Subject: Driverless sweeper for our hire fleet

Hello,

We hire out floor-cleaning machines to warehouses, factories and large shops. Night staff are hard to find, so we want a driverless dry sweeper that works alone among racking and people. We expect to take 1,000 a year for five years and can pay about 7,000 euros each, ex works.

It should sweep 2,000 square metres an hour, on a path at least as wide as its own body, so that no strip is left along a wall. It must take dust, screws, wood chips and litter up to 40 mm thick, hold 40 litres or 15 kg of it, and not blow the dust back out. One person must be able to empty it, and to change worn brushes and the filter on site with hand tools.

Measured over everything that sticks out, it may be 950 mm long, 800 wide and 700 high, for our customers' aisles and conveyors. Our van lifts limit it to 95 kg empty. Floors are indoor concrete, dry but often dusty, with ramps of 8 degrees that it must climb, descend and stand on with the power off, empty or full.

It runs on 24 V, draws 700 W on average and works two hours on a charge. Our docks have two sprung contacts, one above the other, 127 and 141 mm above the floor. They stand 80 mm proud of the post and give 35 A.

It must slow for people and edges, stop when touched, and meet IEC 63327.

I understand that you have sheet-metal, machining, welding and assembly shops, and suppliers for plastics, rubber, castings, forgings, coatings, electronics and standard parts.

Regards,
Fleet purchasing

---

**What the floor and the ramp ask for**

- A 0.6 m path at 2,000 m²/h needs 0.93 m/s without a pause. I take 1.2 m/s, to leave time for turns and overlap.
- With 80 kg of machine and 15 kg of dirt, an 8 degree ramp pulls with 95 × 9.81 × sin 8 = 130 N. I take friction as 0.4 on dusty concrete.
- Heavy parts must stand 5 g in a bump, and the roof a hand pressing with 100 N. For the battery's strap and the roof that has yet to be worked out.

**Getting dirt off the floor**

1. **Two side brushes feed two rollers.** A roller as wide as the path would leave no room for wheels within the body. The side brushes, 342 mm across and 179 mm either side of the middle, bring dirt in from beyond the flanks. The rollers turn against each other and throw it up between them. A single roller would have to push 40 mm litter over a lip.

2. **The roller deck floats.** It swings on two pivots and hangs on an actuator's pin in a tall window. The pin sets the bristle pressure and follows wear of about 9 mm at the front roller and 15 mm at the rear. Under the cores 54 − 18 = 36 mm is clear. Thicker litter lifts the deck, by up to 18 mm at the front roller. If all of the deck's 11 kg hung at the rear roller, the rod would carry 108 × 256 / 100 = 276 N; it is rated for 500 N.

3. **One motor turns both rollers.** A second motor and drive would work against the price. The 200 W motor drives the front shaft by belt, 4:1, and gives 2.4 N m at 750 rpm. A direct gear pair on 111 mm centres would have a tip radius of 57 mm, with its axis only 54 mm above the floor. So two 34-tooth gears and two 20-tooth idlers reverse the rear shaft.

4. **Each side brush rides on a swinging arm.** A cam with 5 mm throw acts 57 mm from the pivot, so it swings the arm 5 degrees each way. That lifts the tips 22 mm or lets them follow the floor. At about 6 N of contact the drag is 0.4 × 6 × 0.171 = 0.4 N m, against the motor's 2.5. An arm of about 2 kg loads the cam with some 35 N, or 0.2 N m at its throw; the worm motor gives 1 N m and holds without power.

**Keeping weight on the driven tyres**

5. **Two driven wheels behind, one castor in front.** Castors at the front corners would stand in the side brushes' circles. One castor fits between and behind them. Its contact point is 302 mm ahead of the axle. On these three alone, a push of roughly 270 N down on a front corner would tip the robot onto a brush. So an 18 × 4 mm steel strip, bent to a skid, hangs under each side plate, 251 mm ahead of the axle and outside the rollers' width. It stands 10 mm off the floor, because a ramp's top rises 6 mm there between castor and tyres. Crossed 5 degrees askew, the top rises 9 mm there; from 8 degrees a skid would touch, and could take the load off a driven tyre. So the map leads the robot over a ramp's top and foot nose first and within 5 degrees of square. When it touches down, the brush has been pushed up by some 21 mm, which its arm allows. By then the robot leans 3.5 degrees, which puts the centre of mass 161 mm behind the line from castor to skid, and the push on the corner's top edge 320 mm ahead of it. So the robot bears 80 × 9.81 × 161 / 320 = 395 N.

6. **The battery lies under the bin, behind the axle.** Every 100 mm further forward would take 14 × 9.81 × 100 / 302 = 45 N off the tyres. I estimate the centre of mass at x 472, z 207 empty and x 500 full, which puts 58% and 67% of the weight on the tyres. Nose down on the ramp, the empty machine needs a friction of 0.29 and the full one 0.25.

7. **Hub motors.** A gearmotor inboard of the wheel would take the deck's room: the gear guard passes 3.3 mm inside the left wheel. Climbing takes 130 × 0.087 / 2 = 5.7 N m a wheel, of 8 rated. Spring brakes inside the stators hold 2 × 8 / 0.087 = 184 N without power. A full wheel carries 312 N, 36.5 mm outside its clamp: 11.4 N m, or about 25 MPa in the C45 axle. A 5 g bump makes that 125, and the notch where the flats end at most doubles it, to 250 of the 305 at which C45 yields.

8. **Energy.** Two hours at 700 W take 1,400 Wh. The 24 V, 67 Ah pack holds 1,608.

**Keeping the dust inside**

9. **One sealed air path.** Air enters under the skirts and goes up the chute, through the bin, a 400 × 200 mm pleated filter and a 120 W fan, and out at the tail. A small vibrating motor shakes the filter clean. Bin front and bulkhead lean 22 degrees forward over the chute, which gives the bin back the room that the battery takes.

10. **The bin is rotomoulded HDPE.** It is hollow, and its tool is cheap for 1,000 a year. Its size scatters, so the foam round its mouth is 12 mm thick and squeezed by 4.

**A frame that is also the walls**

11. **Laser-cut, bent and welded S235, 2 to 4 mm thick.** A tube frame would still need sheet for the dust walls and brackets, and castings would need tools. A 25 × 25 × 2 tube crosses the floor over the castor. With 333 N at its middle it sees 333 × 480 / 4 = 40 N m, about 34 MPa, or 170 at 5 g, of S235's 235.

**Stopping before the bumper has to**

12. **Sensors slow it; the bumper is the last resort.** On level, dusty concrete it brakes at about 1.8 m/s², so 1.2 m/s takes 0.4 m. The hollow safety edge switches after 3 mm and gives 15 more. Lidar, depth camera and ultrasound therefore bring it down to 0.15 m/s within 1.2 m of an obstacle or edge, and it then brakes in 0.15² / (2 × 1.8) = 6 mm. That leaves 9 of the edge's 15, or 0.06 s, for the delay of edge, relay and drive, which has to be measured. Five drop sensors back them up at reduced speed; the front one looks down only 230 mm ahead of the castor's contact point, and the side ones 285 mm ahead of the tyres', too late for a stop from 1.2 m/s. That takes a view of the floor at least 0.6 m ahead of the castor, over the tyres' full width: 0.4 m to brake, the rest for delay and slippier dust. The depth camera has it. Its lens is 273 mm up, and its view of 87 by 58 degrees meets the floor 273 / tan 29 = 492 mm ahead of the lens. That is 0.75 m ahead of the castor, and the view is 0.93 m wide there. Where it hasn't yet seen the floor, as when it is switched on, the robot keeps to 0.15 m/s. The camera's reading at that slant has to be tested. The stop button opens two contactors in series, which also lets the brakes fall in.

13. **Wiring.** Drives and boards sit in a gasketed box on an aluminium tray, which is their heat sink. The wheels' and the battery's cables run between side plates and covers, outside the dust space. The leads to deck, arms and lid have slack for the movement.

**How the pieces are made**

- Frame, deck, brackets: laser-cut, bent, welded and powder-coated; screwed-on sheet is mostly zinc-plated.
- Covers, chute, filter hood, guards: injection-moulded, because 5,000 sets repay the tools. Most of the outer covers' screws stand in slots or wide holes, for shrinkage and heat.
- Axles, roller shafts, rims, wheel covers, housings: turned. Gears: hobbed and case-hardened 16MnCr5.
- Skirts and gaskets: die-cut. Tyres and exhaust duct: moulded in NBR.
- Bought: motors, brakes, brushes, battery, filter, castor, bearings, sensors, drives, latch, hinges.

**Order of assembly**

1. Weld and coat the frame; fit bushes, grommets and throat seals.
2. Build the wheels on the bench and clamp them in.
3. Fit sensors, bumper and nose covers, then the brush arms.
4. Fit the chute, then the actuator, the complete roller deck and the castor.
5. Screw on the sills and side panels from inside.
6. Slide in battery, strap and bin from the tail; lower the filter deck.
7. Fit the posts, the computer and the pre-wired electronics box.
8. Fit hinges, top surround, console and lid; last, the side brushes.

For service, a quarter-turn latch frees the bin, which slides out. The filter frame then drops after two thumb screws. Each side brush has three thumb screws, and each roller's two half shells share three hex screws. The battery leaves by the tail.

**Check against the brief**

The model that follows lacks jacking points, and safety edges on flanks and tail; they, the costing and the buyer's answer on the bin hold up its release.

- 2,000 m²/h: to be tested. Gross it is 1.2 × 0.654 × 3,600 = 2,800.
- Path as wide as the body: to be tested. It is 654 mm against 600, plus the flanks' safety edges, if the side brushes sink their full 22 mm; a lightly pressed brush sweeps less.
- Litter of 40 mm: the room is there (over 50 mm under the lifted front core and at the chute's neck); pick-up of it, and of dust, screws and wood chips, is to be tested.
- 15 kg: not shown yet. It fits below the sill from 15 / 26 = 0.58 kg a litre up, but the bin's floor lies only 4 mm above the battery, and its sag and creep have to be tested. 40 litres: missed. The bin holds 45, but only about 26 lie below the mouth's sill, so light litter above that may fall back. Will 26 do for the buyer, or should the mouth's sill rise, and bin and roof with it, into the 105 mm of height still free?
- Dust kept in: to be tested.
- Emptying and changes by one person: met for the filter, which two thumb screws free. Not shown for the bin: it is just under 20 kg when full, with handholds only 196 mm above the floor. The lift has to be worked out by ISO 11228-1, and may call for a trolley. Missed for the brushes, which are reached from below, with the robot jacked up. It has to be worked out where the frame can take jacking points, clear of brushes and rollers, and how stands lock into them, so that it can't drop on a hand.
- Size: met, at about 850 × 700 × 595 mm with the brushes raised.
- 95 kg: met, at about 80.
- 8 degrees, power on or off: met on dusty concrete for climbing and standing. Stopping on the way down is to be tested: empty and nose down, it can brake at only about 0.4 m/s², and at half that if friction is 0.35. So its map slows it to 0.05 m/s before the ramp's top, and a tilt sensor on the controller board holds it to that on the way down; a stop then takes at most 0.05² / (2 × 0.2) = 6 mm of the safety edge's 15.
- 24 V: met. 700 W: to be tested; it equals the ratings of fan, brushes, rollers and wheels, and the wheels need far less on the level. Two hours: met at that draw with a new battery, which then gives up 87% of its charge; an aged one may fall short, so the measured draw must settle whether the pack has to grow.
- Docks: met. The contacts, at 127 and 141 mm and fused at 50 A, lie 60 mm behind the raised brush tips, which leaves 20 of the dock's 80.
- Slowing, stopping at the nose and IEC 63327: to be tested. Stopping when touched elsewhere: missed, as flanks and tail have no safety edge. Both need one that stops the wheels: the tail's on the bin, with a contact that closes as that slides home, and the flanks' only as deep as the brushes prove to sweep past the body, (654 − 600) / 2 = 27 mm at best. It backs up at no more than 0.15 m/s, so that the tail's can stop it in time.
- 7,000 euros: not costed, which has to be done before release. The sheet frame, the single roller motor and the rotomoulded bin serve it.

Weak spots, all still open:

- Even with its skids, a push of more than about 400 N down on a front corner tips it; if IEC 63327 asks for more, the skids must move forward. The skids may catch on threshold strips over 10 mm high, and scrape if it has to back off on a ramp's top, where the castor turns round; the map must keep it from both.
- From standstill the 75 mm castor can't climb a 10 mm step: that takes 0.93 × 333 = 310 N, and dry tyres grip with about 270. Thresholds need a run-up or a ramp. The buyer has to say how high his customers' are; above about 8 mm, a standing start needs a larger castor.
- An emergency stop skids when empty on dust: 184 N of brake against 80 × 1.8 = 144 N of grip, because the weight shifts forward. If it swerves in the test, the drives must slow it before their power is cut and the brakes close.
- The floor plate round the castor needs a kerb test on the first frame.

design.py (build123d, millimetres) builds the pieces and their assembly, and ends with product, the parts list, where each made piece names the folder of its shop programs. Its other words: bodies: what moves as one, the first standing still; joins: how the copies of a body hold; joints: a tree, each at 0 in the pose drawn; stops: copies that meet at the end of a range; couples: gears, screws, belts and cables; followers: pushed along until they touch; rolls: how it runs on the floor; cables: drawn only; order: each copy with the way it comes from, and how far; show: about six seconds of the product at work; along: threaded on before the wire is fixed; carries: the load of its use; yearly: how many are made in a year; spec: the ratings, loads, sizes and flows of such a product; drives: what moves each axis; tools: tool points with their payload. Part 1 of 5:

FILE: design.py
"""X runs back from the nose, z up; the robot's left side is -y."""

import math
from functools import cache

from build123d import *


# ---------------------------------------------------------------- sizes: covers
WALL, THIN_WALL = 3.5, 3  # large and small mouldings
BODY_PLAN = [(1300, 7.3), (95, 70), (962, 90), (12350, 91.7), (28, 178)]  # tangent arcs from the nose: radius, heading at the end
NOSE_PLAN = [*BODY_PLAN[:-1], (60, 178)]  # for pieces that lie deep in the nose; its tail is cut away
WAIST_Z, CROWN_RUN = 235, 105  # the sides lean in by the square of their distance from the waist, counted in crown runs
SEAM = [(-30, 489), (60, 490, 200), (190, 509, 800), (563, 551, 45), (715, 412, 40), (722, 313)]  # x, z, radius: the groove under the top surround
SEAM_GAP, GROOVE_W, GROOVE_DEPTH = 1, 4, 2
TAIL_FOOT, TAIL_SEAM_END = (724, 48), (820, 391)
TAIL_RISE = [(290, 345), (238, 398), (236, 439)]  # y, z: the tail cover's raised middle
BROW_EDGE = [(-30, 451), (50, 453, 300), (245, 465, 42), (158, 126)]
BROW_JOINT_X, BROW_GAP = 186, 1.5  # the brow parts from the side panels here
CREASE_RIM = [(330, 467), (567, 491, 22), (661, 404, 35), (619, 234), (400, 234), (330, 300)]
CREASE_FLOOR = [(330, 466), (561, 471, 14), (642, 398, 25), (617, 234), (400, 234), (330, 300)]
CREASE_DEPTHS = [(377, 470, 0), (600, 445, 9), (624, 268, 0)]  # x, z, depth under the skin
SILL_EDGE = [(156, 107), (169, 107), (169, 93), (330, 93, 35), (361, 58, 12), (722, 48), (722, 218), (262, 218), (240, 136), (163, 136)]
SILL_INSET, ARCH_R = 4, 92
ROOF = [(0, 514), (116, 527), (220, 541), (350, 562), (450, 579), (540, 592), (595, 593), (640, 576)]
TAIL_SLOPE = 32.5
SHOULDER = [  # x, z where it leaves the side, run in x and y to the roof's edge, share of that run at its knee
    (0, 485, 18, 23, 0.35), (100, 490, 12, 23, 0.35), (200, 504, 4, 37, 0.35), (300, 515, 0, 43, 0.33), (450, 530, 0, 47, 0.28),
    (560, 524, 0, 52, 0.16), (650, 484, 0, 50, 0.08), (740, 452, -6, 42, 0.06), (800, 444, -12, 36, 0.08)]
LID_PLAN, LID_NOSE = [(1270, 6.5), (88, 76), (520, 90), (5000, 92.7), (28, 178.5)], 30
LID_ROWS = [(10, 514, 3), (116, 538, 12), (220, 554, 14), (350, 568, 9), (510, 578, 4)]  # x, z in the middle, fall to y 240
LEDGE_Z, LEDGE_RISE, LEDGE_W, LID_GAP = 503, 0.128, 9, 1.2  # the lid's seat climbs toward the rear
LIDAR_X, LIDAR_D, LIDAR_RING_Z, DOME_R = 122, 60, 557, 28
COLLAR_D, DISH_D, DISH_Z, DISH_LEAN = 86, 98, 535, 11  # the collar round the lidar stands in a shallow dish
POD_X, POD_Z, POD_LENS_D, POD_LOOK = 222, 566, 16, 30  # its camera looks forward, that many degrees up
NOSE_INSET, NOSE_Z, BEVEL_Z, FASCIA_HALF = 20, 106.5, 425, 192
BEVEL_FOOT, BEVEL_LEAN, BEVEL_SPLAY = (158, 270, 123), 0.23, 0.45  # the slanted face that carries the light: a point, x per z, x per y
RIB_PITCH, RIB_ANGLE, RIB_DEPTH = 8, 38, 0.7
LIGHT_Z, LIGHT_LENGTH, LIGHT_W, LIGHT_H, LED_SIZE = 266, 262, 11, 4.5, (176, 4, 1.6)
STRIP_HALF, STRIP_Z = 143, 393
PANEL_HALF, PANEL_TOP, PANEL_INSET, PANEL_STEP = 146, 301, 27, (242, 257, 35)  # the step: from z, to z, depth behind the outline
SONAR_Y, SONAR_Z, BEZEL_D, CAMERA_WINDOW = 101, 273, 28, (36, 20)
BLOCK_HALF, BLOCK_TOP, BLOCK_X, POCKET_DEPTH = 71, 164, 10, 12
CONTACT_Z, CONTACT_SIZE, CONTACT_PITCH = (127, 141), (62, 7, 10), 40
BUMPER_Z, BUMPER_TOP, BUMPER_END, BUMPER_LEDGE = 79, 106, 168, 45
BUMPER_RIM = [(-20, BUMPER_Z), (105, BUMPER_Z, 200), (BUMPER_END, 91)]
BUMPER_INSET, BUMPER_AHEAD = 9, 17  # the body's outline, drawn in and moved forward: the band leads the brow by 12, the block by 18 and its contacts by 20
EDGE_INSET, EDGE_DEPTH, EDGE_FOOT, EDGE_Z = 13, 26, 4, 90  # the hollow safety edge behind the band switches after 3 and gives 15 more
COVER_SLOT, EAR_HOLE, EAR_WASHER = (8, 5), 7, (12, 4.3, 1.6)  # the mouldings' screws stand in slots and wide holes, for shrinkage and heat
BOSS_D, PILOT_D, BOSS_STEP = 8, 3.35, 18  # for 4.2 thread-forming screws
PANEL_BOSSES = [(290, 240), (290, 412), (415, 412), (520, 240), (690, 240), (685, 380)]  # x, z
SILL_BOSSES = [(292, 206), (500, 206), (678, 206)]
INSERT_BOSSES = [(98, 295), (98, 400)]
BROW_BOSSES = [(s * y, 469) for y in (55, 150) for s in (-1, 1)]  # y, z
FASCIA_BOSSES = [(s * 166, z) for z in (135, 368) for s in (-1, 1)]
STRIP_BOSSES = [(-110, 409), (110, 409)]
SENSOR_BOSSES = [(s * 120, z) for z in (132, 226) for s in (-1, 1)]
BLOCK_BOSSES = [(-55, 134), (55, 134)]
SURROUND_WELLS, EAR_H = [(770, -200), (770, 200)], 9.5
LID_PIVOT, LID_OPEN, HINGE_Y, HINGE_R = (530, 562), 55, 154, (47, 56)  # gooseneck hinges
HINGE_FOOT_Z, HINGE_SCREWS = 549, [(355, 170), (410, 170)]
LID_MAGNETS = [(95, -110), (95, 110)]
SCOOP_AT, SCOOP_SIZE, SCOOP_TURN = (150, 236, 509), (56, 22), 9
CONSOLE_X, CONSOLE_SIZE = 736, (90, 330)  # on the tail slope
CONSOLE_SCREWS = [(u, v) for u in (-37, 37) for v in (-157, 157)]
CONSOLE_SWITCHES = {"Stop button": (14, -82), "Reset button": (14, -126), "Main switch": (14, 78), "Charging socket": (14, 122)}
DISPLAY_SIZE = (52, 92)
VENT_X, VENT_SLOT, VENT_PITCH = 676, (64, 4.5), 8  # five slots in the tail slope let the blower's air out
TAIL_SCREWS = [(y, z) for y in (-140, 140) for z in (165, 290)]
LATCH_Z, LATCH_SCREW_Y, GRIP_Z = 412, 100, 370

# ---------------------------------------------------------------- sizes: frame
PLATE, SHEET = 3, 2
CLINCH = {4: (5.4, 7.9, 2), 5: (6.4, 8.7, 2), 6: (8.7, 11, 4)}  # clinch nuts by thread: hole, outside, height
M4_NUT, M5_NUT, M6_NUT = (CLINCH[size][0] for size in (4, 5, 6))
WEB_Y, SIDE_Y, FLOOR_Z, TOP_Z = 237, 272, 190, 446  # inner faces of the side plates' lower and upper webs; undersides of floor and filter deck
SIDE_X, SIDE_FOOT_Z = (245, 765), 50
FRONT_X, FRONT_HALF, FRONT_END, LIDAR_PLATE_Z = 50, 193, 150, 501
FRONT_BACK, LIDAR_SEAT_Z = FRONT_X + SHEET, LIDAR_PLATE_Z + SHEET  # the nose is of thin sheet: its weight comes off the driven wheels
CARRIER_Z, CARRIER_T, HANGER_AT, STAY_X = 99, 4, (182, 233), 470
SIDE_SKID, SIDE_SKID_Y, SIDE_SKID_SIZE = [(331, 190), (340, 12), (358, 12), (397, 190)], 258, (18, 4)  # x, z along the middle of the bent strip; its width and thickness
BULKHEAD_X, BULKHEAD_FOOT, SLOT_X, SLOT_HALF, MOUTH = 476, 182, 401, 225, (200, 110, 205)  # mouth: half width, then sill and top, up the slope from the knee
BULKHEAD_KNEE, BULKHEAD_LEAN = 207, 22  # above its knee it leans forward over the chute, and the bin's front with it
POST_X, POST_Y, POST_TOP = (430, 552), 249, 553
DECK_SCREW_Y, DECK_SCREW_X = 262, (445, 537, 745)
SURROUND_EARS = [(x, s * y, z) for x, y, z in ((66, 172, LIDAR_SEAT_Z), (455, 208, POST_TOP)) for s in (-1, 1)]
HINGE_BASE_SCREWS = [(520, 180), (542, 180)]
CASTOR_X, CASTOR_H, CASTOR_D, CASTOR_TRAIL, CASTOR_PITCH = 276, 100, 75, 22, 52
BEAM_X, BEAM_SIZE, BEAM_R = 315, 25, 4  # square tube EN 10219 on the floor plate, over the castor's mount
BATTERY_X, BATTERY_SIZE, STRAP_X = 600, (186, 370, 100), (645, 695)  # under the bin and behind the axle, so that the driven wheels carry most of the robot
TROUGH_Z, STRAP_RECESS, BATTERY_SOCKET = 28, 6, (26, 12, 36)  # the underside of the belly tray's trough; the groove for the strap in the battery's lid; its socket, on the right end
TROUGH_X = 620  # the belly tray starts just behind the axle clamps, and braces the side plates there
TRAY_X, TRAY_HALF, TRAY_TOP, TRAY_ARM_W = 243, 214, 530, 15
BOX_Z, BOX_SIZE, BOX_DEPTH, BOX_WALL, BOX_FLANGE = 366, (356, 292), 74, 2.5, 18  # the dust-tight cover on the tray: its middle, and the room inside
BOX_SEAL, BOX_GAP = (6, 3), 2  # width and thickness of its foam; the pads under its screws leave this much
CONNECTOR_Y, CONNECTOR_Z, CONNECTOR_SIZE, CONNECTOR_DEPTH = (129, 43, -43, -129), 496, (56, 24), 16  # power, motors, auxiliaries, signals: they are plugged from behind, under the lid
COMPUTER_AT, COMPUTER_SIZE = (110, 0), (100, 150, 50)
GROMMET_D, FLOOR_GROMMETS, CONTACT_LEAD = 26, [(156, -125), (156, 125)], (12, sum(CONTACT_Z) / 2)
LUG_OFFSET, LEAD_CLAMP = 7, (262, 68.5, 125)
DROP_FRONT, DROP_SIDE, DROP_REAR = (68, 0), (315, 256), (740, 208)  # ahead of the castor, in each tyre's track ahead of it, and behind for reversing
LID_SWITCH_AT, BIN_SWITCH_AT = (105, 75), (756, -150)
SWITCH_MAGNET_Z, POT_MAGNET = 522, (16, 4.5, 8)  # each switch faces a magnet: one in the lid, and on the bin a pot magnet of this diameter, height and stud
UNITS = {  # on the electronics tray: length, height and depth, then y and z of each copy
    "Wheel drive": ((150, 97, 31), (-88, 271)), "Roller drive": ((96, 60, 26), (64, 252)), "Contactor": ((50, 44, 42), (45, 306), (125, 306)),
    "Safety relay": ((84, 30, 42), (-121, 342)), "Negative busbar": ((84, 26, 28), (68, 345)), "Charge diode": ((48, 22, 24), (-27, 342)),
    "Pre-charge relay": ((24, 26, 28), (150, 345)), "Branch fuse": ((24, 22, 26), (150, 244))}
FUSE_AT, FUSE_SIZE, FUSE_PITCH = (442, 70), (100, 40, 24), 24  # on the filter deck, under the lid
BOARDS = {"Controller board": (-105, 420, 130, 100), "Driver board": (80, 420, 180, 110)}  # y, z, length, height
SENSOR_INPUTS = ("right sonar", "left sonar", "front drop", "right drop", "left drop", "right rear drop", "left rear drop", "lid", "bin")
SOCKETS = {  # from the middle of each board
    "Controller board": {"control": (-54, 0), "supply": (-42, 40), "computer": (-17, 40), "battery": (6, 40), "wheel drive": (24, 40), "roller drive": (42, 40), "safety": (55, 8),
                         "charger": (-54, -20), **{name: (12 * k - 48, -38) for k, name in enumerate(SENSOR_INPUTS)}},
    "Driver board": {"supply": (-70, -38), "blower": (-44, -38), "right brush": (-22, -38), "left brush": (0, -38), "shaker": (22, -38), "right light": (44, -38), "left light": (62, -38),
                     "right lift": (-35, 42), "left lift": (0, 42), "deck lift": (35, 42), "control": (76, 8)}}
BOARD_T, BOARD_MARGIN, BOARD_PROP_X, STANDOFF_D, STANDOFF_L = 1.6, 5, 11, 4.2, 10

# ---------------------------------------------------------------- sizes: wheels
AXLE_X, WHEEL_R, WHEEL_Y, WHEEL_W = 600, 87, 248.5, 50  # the caps reach the body's full width; the gear guard passes inside the left wheel
RING_D, CAP_D = 139, 126
AXLE_D, AXLE_FLATS, AXLE_END, AXLE_BORE = 17.01, 14, -36, 8  # for bearings 6003
FREE_JOURNAL_D = 16.99  # g6: the outer bearing floats
STATOR_SEAT = (22.03, 19, 29.8, 10)  # diameter, from, to, flat
RIM_D, RIM_BORE, RIM_Z, COVER_PCD = 152, 136, (5, 41), 144
BRAKE_D, BRAKE_Z, BRAKE_PCD, BOSS_FLATS, WEB_T = 90, (7.8, 25.5), 68, 41, 3  # the brake lies inside the stator, on its web; flats on the cover's boss turn its disc
CLAMP_X, CLAMP_HALF, CLAMP_T, CLAMP_SLOT, CAP_T = (-13, 6.6), 32, 25, 17.2, 6
CLAMP_BOLTS, CAP_SCREWS = [(-3, -24), (-3, 24)], [(y, z) for y in (-14.5, 14.5) for z in (6.5, 18.5)]

# ---------------------------------------------------------------- sizes: side brushes
BRUSH_X, BRUSH_Y, BRUSH_R, BRUSH_TILT, TUFTS = 132, 179, 171, 10, 48
BRUSH_TOP, HUB_D, HUB_PCD, HUB_SET_Z = 48, 52, 38, 59.5  # above the brush's rim
ARM_Z, ARM_HALF, ARM_PIVOT, ARM_TAIL = 68, 28, (98, 85), 172
CAM_X, CAM_R, CAM_THROW, CAM_W, LIFT_LEAN = 155, 18, 5, 12, 18
# As drawn the cam is at mid-throw and a new brush just meets the floor. A quarter turn lifts its tips 22; a quarter turn back lets the arm fall as far,
# so that it floats on its bristles with about 6 N, follows dips and wear, and sweeps out to 327 from the middle, past the body's side.
ARM_SWING = 5
CHEEK_GAP, PIN_D, BUSH_D = 29.8, 9.95, 12
BRUSH_MOTOR_SCREWS = [(x, y) for x in (-12, 12) for y in (-12, 12)]
LIFT_MOTOR_SCREWS, LIFT_BOX_T = [(x, y) for x in (-11, 36) for y in (-14, 14)], 27

# ---------------------------------------------------------------- sizes: roller deck
ROLLER_X, ROLLER_Z, DECK_HALF = (405, 516), 54, 218
# The deck hangs on the actuator's pin in a tall window: the pin sets the bristles' pressure and follows their wear, 9 at the front roller and 15 at the rear one,
# and the deck is free to ride up over a threshold or litter until its plates meet the floor plate.
DECK_PIVOT, DECK_RANGE, DECK_STROKE, LIFT_WINDOW = (260, 160), [-3.5, 7], [-6, 12], (18, 30)
SKID = [(344, 55, 15), (374, 15, 20), (552, 21, 12)]  # the plates' ramped feet lie below both guards
THROAT_X, THROAT_TOP, HOOD_GAP, HOOD_FOOT, CORE_D = (410, 471), 200, 58, 62, 36  # 36 is clear under the cores; litter to 50 thick lifts the deck and passes
TUBE_AT, TUBE_D = (392, 131), 25  # ties the two plates against twisting
ROLLER_MOTOR_AT, ROLLER_MOTOR_PCD = (339, 132), 44
ACTUATOR_X, ACTUATOR_Z, ACTUATOR_HOLE, EYE_W, ROD_FLAT, SLEEVE_L = 360, (145, 305), 44, 18, 8, 19.4
PIVOT_WASHER = (18, 6.4, 1.6)  # ISO 7093: it bridges the clinch nut's hole and gives the sleeve its seat
SHAFT_SQUARE, JOURNAL_D, SHAFT_HALF, SHOULDER_HALF, SHELL_SCREWS = 16, 15.01, 242.5, 216, (-150, 0, 150)  # for bearings 6002
KEY_AT, KEY_SIZE, CLIP_AT = 232, (5, 10), 238.7  # DIN 6885 key; DIN 6799 groove
HOUSING_D, HOUSING_SPIGOT, HOUSING_PCD = 58, 40, 50
MODULE, GEAR_TEETH, IDLER_TEETH, BACKLASH, WHEEL_L, IDLER_W = 1.5, 34, 20, 0.15, 13.5, 8
BELT_PITCH, PULLEY_TEETH = 3, (16, 64)  # GT3, 3 mm
SKIRT_HALF, SKIRT_SCREW_Z, SKIRT_SCREWS = 205, 70, (-180, -60, 60, 180)
SIDE_SKIRT_AT, SIDE_SKIRT_SCREWS = (460.5, 27), (-82.5, 0, 82.5)
GEAR_GUARD_EARS, BELT_GUARD_EARS, GUARD_H = [(365, 54), (435, 94), (486, 94), (556, 54)], [(334, 75), (396, 128), (448, 54)], 25.2

# ---------------------------------------------------------------- sizes: bin and air path
BIN_X, BIN_WALL, BIN_R = (486, 786), 3.5, 10
BIN_SECTION = [(234, 152), (234, 196), (265, 196), (265, 362), (230, 398), (230, 428)]  # y, z; the ledges at 196 are the two handholds, level with its load
KEEL_X, KEEL_HALF, KEEL_Z, BIN_POCKET = 555, 202, 137, (760, 72, 346)  # the keel dips between the rails, behind the raised deck and over the battery
FILTER_X, FILTER_SIZE = 600, (200, 400, 50)
FILTER_SCREWS, TONGUE_Y, TONGUE_W, FRAME_GAP = [(745, -100), (745, 100)], 150, 30, 3  # the filter's frame: two tongues in the bulkhead, two thumb screws at the tail
HOOD_SCREWS = [(FILTER_X + x, s * 241) for x in (-30, 95) for s in (-1, 1)] + [(FILTER_X + s * 129, 0) for s in (-1, 1)]
HOOD_TOP, HUMP_TOP, MOUNT_Y, MOUNT_H = 506, 534, 217, 15
BLOWER_AT, BLOWER_PCD, SHAKER_Y, SHAKER_H = (565, -40), 140, 88, 16
SHAKER_PAD = (30, 230, 3)  # under the bridge, between the motor's screws; it is drawn 1 into the pleats, and the bridge springs by as much
OUTLET_AT, OUTLET_SIZE, OUTLET_L, DUCT_WALL = (38, 61, 16), (46, 26), 12, 2  # the spigot on the blower
CHUTE_DEPTH, CHUTE_RAMP, CHUTE_NECK, CHUTE_FLANGE = 55, 35, 50, 234  # clear depth; its hood's angle to the bulkhead; where it starts to narrow to the mouth; half width of its flange
CHUTE_SCREWS = [(s * 225, up) for s in (-1, 1) for up in (90, 195)]
GASKET_T, GASKET_W, SHOE_T = 12, 14, 5  # soft foam, squeezed by 4: it still seals, and doesn't jam, on a bin that is 3 over or under size
SEAT_T, SEAT_W, PAD_T, PAD_SQUEEZE = 4.5, 15, 5, 1.6


# ---------------------------------------------------------------- shapes that several pieces start from
ON_BASE = (Align.CENTER, Align.CENTER, Align.MIN)
HANGING = (Align.CENTER, Align.CENTER, Align.MAX)
SIDES = (-1, 1)


def sin(a):
    return math.sin(math.radians(a))


def cos(a):
    return math.cos(math.radians(a))


def tan(a):
    return math.tan(math.radians(a))


def side_plane(y):
    """Sketch x and z at that y; the normal points to -y."""
    return Plane.XZ.offset(-y)


def front_plane(x):
    """Sketch y and z at that x; the normal points to +x."""
    return Plane.YZ.offset(x)


def place(at, z_dir, x_dir=None):
    return Location(Plane(at, x_dir=x_dir, z_dir=z_dir))


def figure(corners):
    """A closed face through corners (x, y), or (x, y, radius) where one is rounded."""
    spots, runs = [Vector(c[0], c[1]) for c in corners], []
    for k, corner in enumerate(corners):
        here = spots[k]
        if len(corner) < 3 or not corner[2]:
            runs.append([here])
            continue
        back, on = (spots[k - 1] - here).normalized(), (spots[(k + 1) % len(spots)] - here).normalized()
        half = back.get_angle(on) / 2
        runs.append([here + back * (corner[2] / tan(half)), here + (back + on).normalized() * (corner[2] / sin(half) - corner[2]), here + on * (corner[2] / tan(half))])
    edges = []
    for run, following in zip(runs, runs[1:] + runs[:1]):
        if len(run) == 3:
            edges.append(Edge.make_three_point_arc(*run))
        if (following[0] - run[-1]).length > 1e-6:
            edges.append(Edge.make_line(run[-1], following[0]))
    face = Face(Wire(edges))
    return face if face.normal_at().Z > 0 else -face


def grown(face, by):
    face = Face(face.outer_wire().offset_2d(by, kind=Kind.INTERSECTION))
    return face if face.normal_at().Z > 0 else -face


def mirrored(half):
    """The corners of a figure that is symmetric about its second axis, from those of one half."""
    return half + [(-c[0], *c[1:]) for c in reversed(half)]


def through_y(face, y0=-400, y1=400):
    return Solid.extrude(side_plane(y0) * face, (0, y1 - y0, 0))


def through_x(face, x0, x1):
    return Solid.extrude(front_plane(x0) * face, (x1 - x0, 0, 0))


def block(x0, x1, y0, y1, z0, z1):
    return Solid.make_box(abs(x1 - x0), abs(y1 - y0), abs(z1 - z0), Plane((min(x0, x1), min(y0, y1), min(z0, z1))))


def rod(d, start, end, d_end=None):
    """A cylinder or cone between two points."""
    way = Vector(end) - Vector(start)
    plane = Plane(start, z_dir=way)
    return Solid.make_cone(d / 2, d_end / 2, way.length, plane) if d_end else Solid.make_cylinder(d / 2, way.length, plane)


def boss(tip, root):
    """A screw boss with 0.6 degrees of draft."""
    return rod(BOSS_D - 0.4, tip, root, BOSS_D - 0.4 + 0.021 * (Vector(root) - Vector(tip)).length)


def pilot(tip, root):
    """Its cored hole, which stops short of the wall; in a long boss it starts wide."""
    way = Vector(root) - Vector(tip)
    depth = way.length - 1.5
    step = BOSS_STEP if depth > 30 else 0
    mouth = [(2.35, 0), (2.17, step)] if step else []
    return place(tip, way) * turned([(0, 0), *mouth, (PILOT_D / 2, step), (PILOT_D / 2 - 0.01 * (depth - step), depth), (0, depth)])


def plan_arcs(arcs, nose):
    """Centre, radius and headings of each arc on the +y side; a last one closes the outline at the tail."""
    at, start, out = Vector(nose, 0), 0, []
    for radius, end in [*arcs, (None, 180)]:
        radius = radius or at.Y / sin(start)
        centre = at - Vector(-cos(start), sin(start)) * radius
        out.append((centre, radius, start, end))
        at, start = centre + Vector(-cos(end), sin(end)) * radius, end
    return out


def plan_point(heading, inset=0, arcs=BODY_PLAN, nose=0):
    centre, radius = next(a[:2] for a in plan_arcs(arcs, nose) if abs(heading) <= a[3] + 1e-9)
    spot = centre + Vector(-cos(heading), sin(abs(heading))) * (radius - inset)
    return Vector(spot.X, math.copysign(spot.Y, heading))


def plan(inset, z=0, arcs=BODY_PLAN, nose=0):
    """The outline seen from above, drawn in by inset."""
    ends = [end for _, end in arcs]
    spans = [(-ends[0], 0, ends[0]), *((a, (a + b) / 2, b) for a, b in zip(ends, ends[1:])), (ends[-1], 180, -ends[-1])]
    spans += [(-c, -b, -a) for a, b, c in spans[-2:0:-1]]
    return Wire([Edge.make_three_point_arc(*(plan_point(h, inset, arcs, nose) + Vector(0, 0, z) for h in span)) for span in spans])


def plan_y(x, inset):
    centre, radius = next(a[:2] for a in plan_arcs(BODY_PLAN, 0) if x <= plan_point(a[3], inset).X)
    return centre.Y + math.sqrt((radius - inset) ** 2 - (x - centre.X) ** 2)


def plan_x(y, inset):
    centre, radius = next(a[:2] for a in plan_arcs(BODY_PLAN, 0) if abs(y) <= plan_point(a[3], inset).Y)
    return centre.X - math.sqrt((radius - inset) ** 2 - (abs(y) - centre.Y) ** 2)


def lean(z):
    return ((z - WAIST_Z) / CROWN_RUN) ** 2


def stack(rows):
    """A solid through outlines given as (inset, z), straight from one to the next."""
    return Solid.make_loft([plan(inset, z, NOSE_PLAN) for inset, z in rows], ruled=True)


def upright(inset, z0, z1):
    return Solid.extrude(Face(plan(inset, z0, NOSE_PLAN)), (0, 0, z1 - z0))


@cache
def hull(inset):
    """The crowned sides, all round."""
    return Solid.make_loft([plan(inset + lean(z), z) for z in (30, 225, 420, 615)])


def blend(rows, x):
    """The values of a table at x, on a smooth curve through its rows."""
    k = max(0, min(len(rows) - 2, sum(r[0] <= x for r in rows) - 1))
    before, a, b, after = rows[max(k - 1, 0)], rows[k], rows[k + 1], rows[min(k + 2, len(rows) - 1)]
    h = b[0] - a[0]
    t = (x - a[0]) / h
    return [(1 + 2 * t) * (1 - t) ** 2 * a[i] + t * (1 - t) ** 2 * h * (b[i] - before[i]) / (b[0] - before[0])
            + t * t * (3 - 2 * t) * b[i] + t * t * (t - 1) * h * (after[i] - a[i]) / (after[0] - a[0]) for i in range(1, len(a))]


def bent(line, t):
    """The section of a sheet whose middle follows the line, bent to an inside radius of one thickness."""
    spots, sides = [Vector(*p) for p in line], ([], [])
    ways = [(b - a).normalized() for a, b in zip(spots, spots[1:])]
    for spot, a, b in zip(spots, ways[:1] + ways, ways + ways[-1:]):
        mitre, turn = Vector(-a.Y - b.Y, a.X + b.X) / (1 + a.dot(b)), a.cross(b).Z
        for s, side in zip((1, -1), sides):
            corner = spot + mitre * (s * t / 2)
            side.append((corner.X, corner.Y, 0 if abs(turn) < 1e-6 else t if s * turn > 0 else 2 * t))
    return figure(sides[0] + sides[1][::-1])


def holes(d, spots, way=(0, 0, 1), reach=4.2):
    """Holes through a sheet at those points on its face."""
    return [rod(d, Vector(p) - Vector(way) * reach, Vector(p) + Vector(way) * reach) for p in spots]


def ring_of(pcd, count, first=0):
    return [(pcd / 2 * cos(first + 360 * k / count), pcd / 2 * sin(first + 360 * k / count)) for k in range(count)]


def turned(profile):
    """A round piece from the corners (r, z) of its section."""
    with BuildPart() as piece:
        with BuildSketch(Plane.XZ):
            add(figure(profile))
        revolve(axis=Axis.Z)
    return piece.part


def tube(outer, inner, z0, z1):
    return turned([(inner / 2, z0), (outer / 2, z0), (outer / 2, z1), (inner / 2, z1)])


def round_two(a, ra, b, rb):
    """The outline that a band takes round two circles."""
    a, b = Vector(*a), Vector(*b)
    along = (b - a).normalized()
    wrap = math.degrees(math.acos((ra - rb) / (b - a).length))
    p, q = (along.rotate(Axis.Z, s * wrap) for s in SIDES)
    face = Face(Wire([Edge.make_three_point_arc(a + q * ra, a - along * ra, a + p * ra), Edge.make_line(a + p * ra, b + p * rb),
                      Edge.make_three_point_arc(b + p * rb, b + along * rb, b + q * rb), Edge.make_line(b + q * rb, a + q * ra)]))
    return face if face.normal_at().Z > 0 else -face


def other_hand(left):
    with BuildPart() as right:
        add(left)
        mirror(about=Plane.XZ, mode=Mode.REPLACE)
    return right.part


# ---------------------------------------------------------------- covers
def roof_z(x):
    return blend(ROOF, x)[0] if x < ROOF[-1][0] else ROOF[-1][1] - (x - ROOF[-1][0]) * tan(TAIL_SLOPE)


@cache
def under_roof(wall):
    with BuildPart() as roof:
        with BuildSketch(Plane.XZ):
            with BuildLine():
                points = [(x - wall * sin(TAIL_SLOPE) * (x == ROOF[-1][0]), z - wall * (cos(TAIL_SLOPE) if x == ROOF[-1][0] else 1)) for x, z in ROOF]
                Spline(*points, tangents=[(1, 0.12), (cos(TAIL_SLOPE), -sin(TAIL_SLOPE))])
                x, z = points[-1]
                Polyline((x, z), (850, z - (850 - x) * tan(TAIL_SLOPE)), (850, 200), (0, 200), points[0])
            make_face()
        extrude(amount=400, both=True)
    return roof.part


@cache
def shoulders(wall):
    """The sides, and the band that rolls over from them to the roof."""
    half = [a + (b - a) * k / n for (_, _, a, b), n in zip(plan_arcs(BODY_PLAN, 0), (5, 6, 11, 11, 5, 8)) for k in range(n)]
    headings = half + [180] + [-h for h in half[:0:-1]]
    run = [0.0]
    for a, b in zip(headings, headings[1:] + [0]):
        run.append(run[-1] + (plan_point(b) - plan_point(a)).length)
    columns = []
    for heading in headings:
        z0, run_x, run_y, knee = blend(SHOULDER, plan_point(heading).X)
        side = [plan_point(heading, lean(z) + wall) + Vector(0, 0, z) for z in (290, (290 + z0) / 2 - wall / 4, z0 - wall / 2)]
        start = side[-1]
        end = Vector(start.X + run_x, start.Y * (1 - run_y / 300))
        end += Vector(0, 0, roof_z(end.X) - wall / 2)
        bend = Vector(start.X + (end.X - start.X) * knee, start.Y + (end.Y - start.Y) * knee, start.Z + (end.Z - start.Z) * 0.6)
        band = [start * (1 - t) ** 2 + bend * (2 * t * (1 - t)) + end * t * t for t in (0.3, 0.6, 0.9, 1.2)]
        columns.append([*side, *band, Vector(band[-1].X, band[-1].Y, 640)])
    rings = [Wire([Edge.make_spline(list(row), periodic=True, parameters=run)]) for row in zip(*columns)]
    skins = [Shell.make_loft(rings[:3]), Shell.make_loft(rings[2:7]), Shell.make_loft(rings[6:], ruled=True)]
    return Solid(Shell([Face(rings[0]), *(f for s in skins for f in s.faces()), Face(rings[-1])])).fix()


LEDGE = Plane((0, 0, LEDGE_Z), x_dir=(1, 0, LEDGE_RISE), z_dir=(-LEDGE_RISE, 0, 1))


def lid_line(inset, height, longer=0):
    """The lid's outline on its sloping seat, raised by height and drawn out toward the rear."""
    arcs = [(r + longer / sin(LID_PLAN[3][1] - 90) * (k == 3), h) for k, (r, h) in enumerate(LID_PLAN)]
    return Pos(0, 0, height) * (LEDGE * plan(inset, 0, arcs, LID_NOSE))


def lid_well(wall):
    return Solid.make_loft([lid_line(-LID_GAP - wall, -wall, 1), lid_line(-LID_GAP - 1.2 - wall, 12 - wall / 2, 8), lid_line(-LID_GAP - 13 - wall, 42 - wall / 2, 70)], ruled=True)


@cache
def surround_body(wall):
    with BuildPart() as body:
        add(shoulders(wall))
        add(under_roof(wall), mode=Mode.INTERSECT)
        add(lid_well(wall), mode=Mode.SUBTRACT)
        with BuildSketch(Plane.XY.offset(SCOOP_AT[2] - wall)):
            with Locations(SCOOP_AT[:2]):
                SlotOverall(SCOOP_SIZE[0] + 2 * wall, SCOOP_SIZE[1] + 2 * wall, rotation=SCOOP_TURN)
        extrude(amount=40, taper=-3, mode=Mode.SUBTRACT)
    return body.part


def below_surround(by):
    """All that lies under the surround's lower edge, grown by that much."""
    with BuildPart() as below:
        add(through_y(grown(figure([*SEAM, TAIL_SEAM_END, (TAIL_SEAM_END[0], 0), (SEAM[0][0], 0)]), by)))
        add(through_x(grown(figure(mirrored([(TAIL_RISE[0][0], 300), *TAIL_RISE])), by), 770, 830))
    return below.part


CONSOLE = Plane((CONSOLE_X, 0, roof_z(CONSOLE_X)), x_dir=(cos(TAIL_SLOPE), 0, -sin(TAIL_SLOPE)), z_dir=(sin(TAIL_SLOPE), 0, cos(TAIL_SLOPE)))


def surround_moulding():
    with BuildPart() as surround:
        add(surround_body(0))
        add(surround_body(WALL), mode=Mode.SUBTRACT)
        add(below_surround(SEAM_GAP), mode=Mode.SUBTRACT)
        add(Solid.make_loft([lid_line(LEDGE_W, -8, 7), lid_line(LEDGE_W - 0.4, 4, 7)], ruled=True), mode=Mode.SUBTRACT)
        for x, y, z in SURROUND_EARS:  # under the lid
            with BuildSketch(LEDGE):
                with Locations((x * math.hypot(1, LEDGE_RISE) - 3 * (x < 200), y + math.copysign(4, y))):
                    Circle(13)
            extrude(amount=WALL, dir=(0, 0, -1))
            add(rod(13.6, (x, y, z), (x, y, z + EAR_H), 14))
            add(rod(EAR_HOLE, (x, y, z), (x, y, z + EAR_H)), mode=Mode.SUBTRACT)
        for x, y in SURROUND_WELLS:  # screw wells in the tail slope
            with BuildPart(mode=Mode.PRIVATE) as well:
                add(rod(21, (x, y, TOP_Z + SHEET), (x, y, 510), 22.6))
                split(bisect_by=CONSOLE.offset(-WALL / 2), keep=Keep.BOTTOM)
            add(well.part)
            add([rod(16, (x, y, TOP_Z + SHEET + THIN_WALL), (x, y, 510), 17.6), *holes(EAR_HOLE, [(x, y, TOP_Z + SHEET)])], mode=Mode.SUBTRACT)
        with BuildSketch(Plane.XY.offset(480)):  # the console's window
            with Locations((CONSOLE_X - 1.5, 0)):
                RectangleRounded((CONSOLE_SIZE[0] - 24) * cos(TAIL_SLOPE), CONSOLE_SIZE[1] - 32, 5)
            with Locations((VENT_X, BLOWER_AT[1] - OUTLET_AT[0])):
                with GridLocations(VENT_PITCH, 1, 5, 1):
                    SlotOverall(*VENT_SLOT, rotation=90)
        extrude(amount=100, mode=Mode.SUBTRACT)
    return surround.part


def make_top_surround():
    with BuildPart() as surround:
        add(surround_moulding())
        add(holes(4.5, [CONSOLE.from_local_coords(spot) for spot in CONSOLE_SCREWS], CONSOLE.z_dir), mode=Mode.SUBTRACT)
    return surround.part


POD_FACE = Plane((POD_X - 5, 0, POD_Z - 1), z_dir=(-cos(POD_LOOK), 0, sin(POD_LOOK)))
DISH = Plane((LIDAR_X + 2, 0, DISH_Z), z_dir=(-sin(DISH_LEAN), 0, cos(DISH_LEAN)))


def camera_pod(wall):
    with BuildPart() as pod:
        for z, back, a, b in ((POD_Z - 22, 20, 52, 30), (POD_Z - 2, 15, 38, 22), (POD_Z + 13, 12, 22, 12)):
            with BuildSketch(Plane.XY.offset(z - wall * (z > POD_Z))):
                with Locations((POD_X + back, 0)):
                    Ellipse(a - wall * 1.1, b - wall * 1.1)
        loft()
        split(bisect_by=POD_FACE.offset(-wall), keep=Keep.BOTTOM)
    return pod.part


@cache
def lid_body(wall):
    sections = []
    for x, z, fall in LID_ROWS:
        edge = z - wall - fall * (260 / 240) ** 2
        sections.append(Wire([Edge.make_three_point_arc((x, -260, edge), (x, 0, z - wall), (x, 260, edge)), *Wire.make_polygon([(x, 260, edge), (x, 260, 440), (x, -260, 440), (x, -260, edge)], close=False).edges()]))
    with BuildPart() as body:
        add(Solid.make_loft(sections))
        add(Solid.make_loft([lid_line(wall - 0.3, -10), lid_line(wall + 1.5, 50)], ruled=True), mode=Mode.INTERSECT)
        add(DISH.location * rod(DISH_D + wall, (0, 0, -wall), (0, 0, 12 - wall), DISH_D + 32 + wall), mode=Mode.SUBTRACT)
        add(Pos(LIDAR_X + 2, 0, 0) * turned([(0, 515), (COLLAR_D / 2 + 1 - wall, 515), (COLLAR_D / 2 - 2 - wall, LIDAR_RING_Z - wall, 6 - wall), (0, LIDAR_RING_Z - wall)]))
        with BuildSketch(Plane.XY.offset(532)):  # cowl behind the lidar
            with Locations((LIDAR_X + 32, 0)):
                Ellipse(34 - wall, 30 - wall)
        with BuildSketch(Plane.XY.offset(572 - wall / 2)):
            with Locations((LIDAR_X + 30, 0)):
                Ellipse(25 - wall, 24 - wall)
        with BuildSketch(Plane.XY.offset(590 - wall)):
            with Locations((LIDAR_X + 29, 0)):
                Ellipse(15 - wall * 0.6, 15.5 - wall * 0.6)
        loft()
        add(camera_pod(wall))
    return body.part


def lid_z(x, y):
    """The middle of the lid's wall."""
    z, fall = blend(LID_ROWS, x)
    return z - fall * (y / 240) ** 2 - THIN_WALL / 2


MAGNET_SEATS = [*((x, y, LIDAR_SEAT_Z + 1) for x, y in LID_MAGNETS), (*LID_SWITCH_AT, SWITCH_MAGNET_Z)]  # two hold the lid shut, the third works its switch


def lid_moulding():
    with BuildPart() as lid:
        add(lid_body(0))
        add(lid_body(THIN_WALL), mode=Mode.SUBTRACT)
        split(bisect_by=LEDGE, keep=Keep.TOP)
        add(rod(LIDAR_D + 5, (LIDAR_X, 0, 500), (LIDAR_X, 0, 600), LIDAR_D + 2), mode=Mode.SUBTRACT)
        bosses = [((x, s * y, HINGE_FOOT_Z), (x, s * y, lid_z(x, y))) for x, y in HINGE_SCREWS for s in SIDES]
        add([boss(*ends) for ends in bosses])
        add([pilot(*ends) for ends in bosses], mode=Mode.SUBTRACT)
        for x, y, z in MAGNET_SEATS:
            add(rod(15.6, (x, y, z), (x, y, lid_z(x, y)), 16.2))
            add(rod(12.1, (x, y, z), (x, y, z + 4)), mode=Mode.SUBTRACT)
            add(rod(11.4, (x, y, z + 4), (x, y, lid_z(x, y) - 2.5), 10.9), mode=Mode.SUBTRACT)
    return lid.part


def make_lid():
    with BuildPart() as lid:
        add(lid_moulding())
        add(holes(POD_LENS_D, [POD_FACE.origin], POD_FACE.z_dir), mode=Mode.SUBTRACT)
    return lid.part


def side_outline():
    """The brow and side panel, seen from the side."""
    return figure([*SEAM, (TAIL_FOOT[0] - 1, BROW_EDGE[-1][1]), *BROW_EDGE[::-1]])


def crease(wall):
    """The scoop in the left side panel: steep along its top and rear, and fading out toward the front."""
    a, b, c = (Vector(x, -plan_y(x, lean(z) + depth + wall), z) for x, z, depth in CREASE_DEPTHS)
    floor = Plane(a, z_dir=(b - a).cross(c - a))
    with BuildPart() as scoop:
        add(Solid.make_loft([side_plane(-y + wall) * grown(figure(corners), wall * 0.45).outer_wire() if wall else side_plane(-y) * figure(corners).outer_wire()
                             for y, corners in ((300, CREASE_RIM), (283, CREASE_FLOOR))], ruled=True))
        split(bisect_by=floor, keep=Keep.TOP if floor.z_dir.Y < 0 else Keep.BOTTOM)
    return scoop.part


@cache
def side_body(wall):
    with BuildPart() as body:
        add(hull(wall))
        add(block(BROW_JOINT_X - 60, 740, -320, -200, 60, 580), mode=Mode.INTERSECT)
        add(crease(wall), mode=Mode.SUBTRACT)
    return body.part


def groove():
    """The rebate along the top and rear edge of brow and side panels."""
    with BuildPart() as rebate:
        add(block(-20, 760, -320, 320, 100, 570))
        add(through_y(grown(figure([*SEAM, TAIL_FOOT, (SEAM[0][0], TAIL_FOOT[1])]), -GROOVE_W + SEAM_GAP)), mode=Mode.SUBTRACT)
        add(hull(GROOVE_DEPTH), mode=Mode.SUBTRACT)
    return rebate.part


def side_bosses(spots, inset):
    return [((x, -SIDE_Y - PLATE, z), (x, -plan_y(x, lean(z) + inset + WALL - 0.5), z)) for x, z in spots]


@cache
def make_left_side_panel():
    with BuildPart() as panel:
        add(side_body(0))
        add(through_y(side_outline()), mode=Mode.INTERSECT)
        add(side_body(WALL), mode=Mode.SUBTRACT)
        add(block(100, 760, -240, 0, 0, 600), mode=Mode.SUBTRACT)
        add(block(0, BROW_JOINT_X + BROW_GAP / 2, -320, 0, 440, 600), mode=Mode.SUBTRACT)
        add(rod(2 * ARCH_R, (AXLE_X, -320, WHEEL_R), (AXLE_X, 0, WHEEL_R)), mode=Mode.SUBTRACT)
        add(groove(), mode=Mode.SUBTRACT)
        add([boss(*ends) for ends in side_bosses(PANEL_BOSSES, 0)])
        add([pilot(*ends) for ends in side_bosses(PANEL_BOSSES, 0)], mode=Mode.SUBTRACT)
    return panel.part


def make_right_side_panel():
    return other_hand(make_left_side_panel())


def front_bosses(spots, inset):
    return [((FRONT_X, y, z), (plan_x(y, inset), y, z)) for y, z in spots]


def make_brow():
    with BuildPart() as brow:
        add(hull(0))
        add(block(-20, BROW_JOINT_X - BROW_GAP / 2, -320, 320, 440, 540), mode=Mode.INTERSECT)
        add(through_y(side_outline()), mode=Mode.INTERSECT)
        add(hull(WALL), mode=Mode.SUBTRACT)
        add(groove(), mode=Mode.SUBTRACT)
        bosses = front_bosses(BROW_BOSSES, lean(BROW_BOSSES[0][1]) + WALL / 2)
        add([boss(*ends) for ends in bosses])
        add([pilot(*ends) for ends in bosses], mode=Mode.SUBTRACT)
    return brow.part


@cache
def make_left_sill():
    with BuildPart() as sill:
        add(hull(SILL_INSET))
        add(through_y(figure(SILL_EDGE), -320, -200), mode=Mode.INTERSECT)
        add(hull(SILL_INSET + WALL), mode=Mode.SUBTRACT)
        add(rod(2 * ARCH_R - 2, (AXLE_X, -320, WHEEL_R), (AXLE_X, 0, WHEEL_R)), mode=Mode.SUBTRACT)
        add([boss(*ends) for ends in side_bosses(SILL_BOSSES, SILL_INSET)])
        add([pilot(*ends) for ends in side_bosses(SILL_BOSSES, SILL_INSET)], mode=Mode.SUBTRACT)
    return sill.part


def make_right_sill():
    return other_hand(make_left_sill())


def tail_x(y, z):
    centre, radius = plan_arcs(BODY_PLAN, 0)[-1][:2]
    return centre.X + math.sqrt((radius - lean(z)) ** 2 - y * y)


TAIL_SEAT_X = BIN_X[1] + 1
LATCH_X = TAIL_SEAT_X + PLATE
TAIL_WELLS = [(TAIL_SEAT_X, y, z) for y, z in TAIL_SCREWS] + [(LATCH_X, s * LATCH_SCREW_Y, LATCH_Z) for s in SIDES]


def make_tail_cover():
    with BuildPart() as tail:
        add(hull(0))
        add(block(TAIL_FOOT[0] + 1, 815, -320, 320, TAIL_FOOT[1], 460), mode=Mode.INTERSECT)
        add(hull(WALL), mode=Mode.SUBTRACT)
        add(below_surround(-SEAM_GAP), mode=Mode.INTERSECT)
        for x, y, z in TAIL_WELLS:  # for the screws that hold it to the bin
            add(rod(18, (x, y, z), (tail_x(y, z) - 1.5, y, z), 19))
            add(rod(12, (x + THIN_WALL, y, z), (805, y, z), 13), mode=Mode.SUBTRACT)
            add(rod(5.5, (x, y, z), (805, y, z)), mode=Mode.SUBTRACT)
        with BuildSketch(front_plane(785)):  # for the latch's key and a hand
            with Locations((0, LATCH_Z)):
                Circle(14)
            with Locations((0, GRIP_Z)):
                SlotOverall(130, 30)
        extrude(amount=20, mode=Mode.SUBTRACT)
    return tail.part


BEVEL = Plane((BEVEL_FOOT[0], -BEVEL_FOOT[1], BEVEL_FOOT[2]), x_dir=(BEVEL_LEAN, 0, 1), z_dir=(-1, -BEVEL_SPLAY, BEVEL_LEAN))


def nose_core(wall):
    """The nose, set back under the brow, and the bevel that leads up to it."""
    return stack([(NOSE_INSET + wall, 70), (NOSE_INSET + wall, BEVEL_Z + wall / 4), (9 + wall, BEVEL_Z + 21 + wall / 4), (9.5 + wall, 490)])


@cache
def nose_body(wall):
    with BuildPart() as body:
        add(block(0, 300, -320, -200, 80, 480))
        split(bisect_by=BEVEL.offset(-wall), keep=Keep.BOTTOM)
        add(nose_core(wall))
    return body.part


def nose_shell(region):
    with BuildPart() as shell:
        add(nose_core(0))
        add(region, mode=Mode.INTERSECT)
        add(nose_core(THIN_WALL), mode=Mode.SUBTRACT)
    return shell.part


def strip_outline(by):
    half = [(STRIP_HALF + by, STRIP_Z - by, 10 + by), (STRIP_HALF + by, BEVEL_Z - 1 - by), (FASCIA_HALF - 0.3 + 2 * by, BEVEL_Z - 1 - by), (FASCIA_HALF - 0.3 + 2 * by, 459 + by)]
    return figure(mirrored(half))


def panel_outline(by):
    return figure(mirrored([(PANEL_HALF + by, NOSE_Z - 20), (PANEL_HALF + by, PANEL_TOP + by, 16 + by)]))

def with_front_bosses(shell, spots, inset=NOSE_INSET + THIN_WALL / 2):
    with BuildPart() as cover:
        add(shell)
        add([boss(*ends) for ends in front_bosses(spots, inset)])
        add([pilot(*ends) for ends in front_bosses(spots, inset)], mode=Mode.SUBTRACT)
    return cover.part


def make_fascia():
    with BuildPart() as fascia:
        add(nose_shell(block(0, 100, -FASCIA_HALF + 0.3, FASCIA_HALF - 0.3, NOSE_Z, BEVEL_Z)))
        add(through_x(strip_outline(0.5), 0, 100), mode=Mode.SUBTRACT)
        add(through_x(panel_outline(0.5), 0, 100), mode=Mode.SUBTRACT)
    return with_front_bosses(fascia.part, FASCIA_BOSSES)


def make_dark_strip():
    return with_front_bosses(nose_shell(through_x(strip_outline(0), 0, 100)), STRIP_BOSSES)


def light_seat():
    """On the left bevel: x up along it, z out of it."""
    y = plan_y(190, 13.5)
    x = BEVEL_FOOT[0] + BEVEL_LEAN * (LIGHT_Z - BEVEL_FOOT[2]) + BEVEL_SPLAY * (y - BEVEL_FOOT[1])
    return Plane((x, -y, LIGHT_Z), x_dir=(BEVEL_LEAN + BEVEL_SPLAY * 0.05, -0.05, 1), z_dir=BEVEL.z_dir)


def light_lead():
    return light_seat().from_local_coords((LED_SIZE[0] / 2 + 2, 0, 0))


def corner_moulding():
    with BuildPart() as ribs:  # the grooves between the slanted ribs
        with BuildSketch(side_plane(-180)):
            with Locations(Location((130, 268), RIB_ANGLE)):
                with GridLocations(1, RIB_PITCH, 1, 47):
                    Rectangle(520, RIB_PITCH * 0.4)
        extrude(amount=110)
        add(block(0, 240, -290, 5 - FASCIA_HALF, NOSE_Z - 5, BEVEL_Z), mode=Mode.INTERSECT)
        split(bisect_by=BEVEL, keep=Keep.TOP)
        add(upright(NOSE_INSET + RIB_DEPTH, 70, 440), mode=Mode.SUBTRACT)
    with BuildPart() as insert:
        add(nose_body(0))
        add(block(0, 260, -320, -FASCIA_HALF - 0.3, NOSE_Z, 467), mode=Mode.INTERSECT)
        add(nose_body(THIN_WALL), mode=Mode.SUBTRACT)
        add(hull(WALL + 0.4), mode=Mode.INTERSECT)
        add(ribs.part, mode=Mode.SUBTRACT)
        bosses = [((x, -FRONT_HALF - SHEET, z), (x, -plan_y(x, NOSE_INSET + 2.2), z)) for x, z in INSERT_BOSSES]
        add([boss(*ends) for ends in bosses])
        add([pilot(*ends) for ends in bosses], mode=Mode.SUBTRACT)
    return insert.part


@cache
def make_left_corner_insert():
    with BuildPart() as insert:
        add(corner_moulding())
        add(holes(4, [light_lead()], BEVEL.z_dir), mode=Mode.SUBTRACT)  # for the light's lead
    return insert.part


def make_right_corner_insert():
    return other_hand(make_left_corner_insert())


@cache
def make_light_guide():
    """A lens that tapers to both ends, with a channel for the LED strip."""
    with BuildPart() as guide:
        with BuildSketch():
            add(figure(mirrored([(LIGHT_LENGTH / 2, -2), (LIGHT_LENGTH / 2, 2), (LIGHT_LENGTH / 4, LIGHT_W / 2, 400)]) + [(-LIGHT_LENGTH / 4, -LIGHT_W / 2, 400), (LIGHT_LENGTH / 4, -LIGHT_W / 2, 400)]))
        extrude(amount=LED_SIZE[2], taper=1)
        extrude(guide.faces().sort_by(Axis.Z)[-1], amount=LIGHT_H - LED_SIZE[2], taper=15)
        Box(LED_SIZE[0] + 12, LED_SIZE[1] + 0.6, LED_SIZE[2] + 0.4, align=ON_BASE, mode=Mode.SUBTRACT)
    return guide.part


def panel_body(wall):
    low, high, depth = PANEL_STEP
    return stack([(PANEL_INSET + wall, 70), (PANEL_INSET + wall, low - wall / 2), (depth + wall, high - wall / 2), (depth + wall, 320)])


def panel_window(by):
    return Solid.make_loft([front_plane(x) * panel_outline(by - 0.03 * (x - 20)).outer_wire() for x in (10, 60)], ruled=True)


def make_sensor_panel():
    with BuildPart() as recess:
        add(panel_window(-2.5))
        add(panel_body(0), mode=Mode.SUBTRACT)
    with BuildPart() as panel:
        add(panel_window(0))
        add(upright(NOSE_INSET + 0.5, NOSE_Z, 315), mode=Mode.INTERSECT)
        add(panel_body(THIN_WALL), mode=Mode.SUBTRACT)
        add(recess.part, mode=Mode.SUBTRACT)
        face = plan_x(SONAR_Y, PANEL_STEP[2])
        add([rod(BEZEL_D, (face + 1.5, s * SONAR_Y, SONAR_Z), (face - 2, s * SONAR_Y, SONAR_Z), BEZEL_D - 3) for s in SIDES])
        with BuildSketch(front_plane(15)):
            with Locations((-SONAR_Y, SONAR_Z), (SONAR_Y, SONAR_Z)):
                Circle(8.5)
            with Locations((0, SONAR_Z)):
                RectangleRounded(*CAMERA_WINDOW, 4)
            with Locations(*BLOCK_BOSSES):  # behind the contact block
                Circle(6)
            with Locations((LUG_OFFSET, CONTACT_LEAD[1])):
                Circle(13)
        extrude(amount=35, mode=Mode.SUBTRACT)
    return with_front_bosses(panel.part, SENSOR_BOSSES, PANEL_INSET + THIN_WALL / 2)


CONTACT_SEAT_X = BLOCK_X + POCKET_DEPTH


def contact_block_body(wall):
    with BuildPart() as body:
        with BuildSketch(front_plane(35)):
            with Locations((0, (NOSE_Z + BLOCK_TOP + 1) / 2)):
                RectangleRounded(2 * (BLOCK_HALF + 1 - wall), BLOCK_TOP + 1 - NOSE_Z - 2 * wall, 5 - wall)
        extrude(amount=BLOCK_X + wall - 35, taper=2)
        chamfer(body.edges().group_by(Axis.X)[0], 2.5 - 0.55 * wall)
        with BuildSketch(front_plane(CONTACT_SEAT_X + wall)):
            with Locations((0, sum(CONTACT_Z) / 2)):
                RectangleRounded(CONTACT_SIZE[0] + 6 + 2 * wall, 28 + 2 * wall, 2 + wall)
        extrude(amount=-18, taper=-5, mode=Mode.SUBTRACT)
    return body.part


def make_contact_block():
    with BuildPart() as cover:
        add(contact_block_body(0))
        add(contact_block_body(2.5), mode=Mode.SUBTRACT)
        add(upright(PANEL_INSET - 0.2, 70, 200), mode=Mode.SUBTRACT)
        bosses = [((FRONT_X, y, z), (BLOCK_X + 1.5, y, z)) for y, z in BLOCK_BOSSES]
        add([boss(*ends) for ends in bosses])
        add([pilot(*ends) for ends in bosses], mode=Mode.SUBTRACT)
        with BuildSketch(front_plane(CONTACT_SEAT_X)):
            with Locations(*[(s * CONTACT_PITCH / 2, z) for s in SIDES for z in CONTACT_Z]):
                Circle(1.7)
            with Locations(*[(LUG_OFFSET / 2, z) for z in CONTACT_Z]):  # the lugs lie on the bare bars
                SlotOverall(LUG_OFFSET + 10, 9.4)
        extrude(amount=5, mode=Mode.SUBTRACT)
    return cover.part


BUMPER_SCREWS = [tuple(plan_point(s * heading, BUMPER_LEDGE - 4.5))[:2] for heading in (3.6, 40, 73.5) for s in SIDES]
AHEAD = Pos(-BUMPER_AHEAD, 0, 0)


def bumper_body(wall):
    return AHEAD * stack([(BUMPER_INSET + wall - 0.3, BUMPER_Z - 10), (BUMPER_INSET + 0.6 + wall, BUMPER_TOP - 4 - wall / 2), (BUMPER_INSET + 4.2 + wall * 0.7, BUMPER_TOP - wall)])


def make_bumper_band():
    """A soft skin over the safety edge. Only the inner rim of its ledge is screwed down; the rest folds under a push."""
    with BuildPart() as band:
        add(bumper_body(0))
        add(through_y(figure([*BUMPER_RIM, (BUMPER_END - 0.5, 120), (BUMPER_RIM[0][0], 120)])), mode=Mode.INTERSECT)
        add(bumper_body(THIN_WALL), mode=Mode.SUBTRACT)
        add([upright(BUMPER_LEDGE, 50, 120), block(FRONT_X - 1, 120, -180, 180, 50, 120)], mode=Mode.SUBTRACT)
        with Locations(*[(x, y, BUMPER_TOP) for x, y in BUMPER_SCREWS]):
            Hole(2.25, 5)
    return band.part


@cache
def make_charging_contact():
    length, width, depth = CONTACT_SIZE
    with BuildPart() as bar:
        Box(length, width, depth, align=ON_BASE)
        chamfer(bar.edges().group_by(Axis.Z)[-1], 1)
        for x, d, core in ((-CONTACT_PITCH / 2, 3, 2.5), (CONTACT_PITCH / 2, 3, 2.5), (0, 4, 3.3)):  # M3 to hold it, M4 for its lug
            add([rod(d, (x, 0, 0), (x, 0, 6.5)), rod(core, (x, 0, 0), (x, 0, 8))], mode=Mode.SUBTRACT)
    return bar.part


def make_console_plate():
    with BuildPart() as plate:
        with BuildSketch():
            RectangleRounded(*CONSOLE_SIZE, 8)
            RectangleRounded(*DISPLAY_SIZE, 2, mode=Mode.SUBTRACT)
            with Locations(*CONSOLE_SWITCHES.values()):
                Circle(11.15, mode=Mode.SUBTRACT)  # IEC 60947 cut-out, 22.3
            with Locations(*CONSOLE_SCREWS):
                Circle(2.25, mode=Mode.SUBTRACT)
        extrude(amount=SHEET)
    return plate.part


# ---------------------------------------------------------------- welded frame
X, Y, Z = Vector(1, 0, 0), Vector(0, 1, 0), Vector(0, 0, 1)
FLOOR_TOP, DECK_TOP = FLOOR_Z + PLATE, TOP_Z + SHEET
SHELF_TOP, BIN_TOP = SIDE_FOOT_Z + PLATE, BIN_SECTION[-1][1]
SLOPE = Plane((BULKHEAD_X, 0, BULKHEAD_KNEE), x_dir=Y, z_dir=(cos(BULKHEAD_LEAN), 0, sin(BULKHEAD_LEAN)))  # the bulkhead's front face: x across, y up it, z toward the bin
STRAP_SCREWS = [(x, s * (BATTERY_SIZE[1] / 2 + 16)) for x in (STRAP_X[0] + 10, STRAP_X[1] - 10) for s in SIDES]
TRAY_FOOT_SCREWS = [(TRAY_X + 17, y) for y in (-170, 0, 170)]
TRAY_TOP_SCREWS = [(FRONT_END, s * (TRAY_HALF - TRAY_ARM_W / 2)) for s in SIDES]
COMPUTER_SCREWS = [(COMPUTER_AT[0] + a * 35, s * (COMPUTER_SIZE[1] / 2 + 7)) for a in SIDES for s in SIDES]
LIDAR_SCREWS = [(x, y) for x in (-18, 18) for y in (-12, 12)]
CAMERA_SCREWS = [(s * 37, SONAR_Z) for s in SIDES]
WHEEL_LEAD_AT = (710, 105)


def brush_frame(side):
    """On the brush's axis, in the plane of its rim, whose front touches the floor."""
    return Location((BRUSH_X, side * BRUSH_Y, BRUSH_R * sin(BRUSH_TILT)), (0, -BRUSH_TILT, 0))


def point(frame, x=0, y=0, z=0):
    return (frame * Pos(x, y, z)).position


def heading(frame, way=Z):
    return point(frame, *way) - frame.position


def arm_pivot(side):
    return point(brush_frame(side), ARM_PIVOT[0], 0, ARM_PIVOT[1])


def cam_centre(side):
    return point(brush_frame(side), CAM_X, 0, ARM_Z + PLATE + CAM_R)


def lift_frame(side):
    """On the inboard cheek: z along the lift motor's shaft, x toward its barrel."""
    return place(cam_centre(side) - Y * side * (CHEEK_GAP + PLATE), Y * side, (-cos(LIFT_LEAN), 0, sin(LIFT_LEAN)))
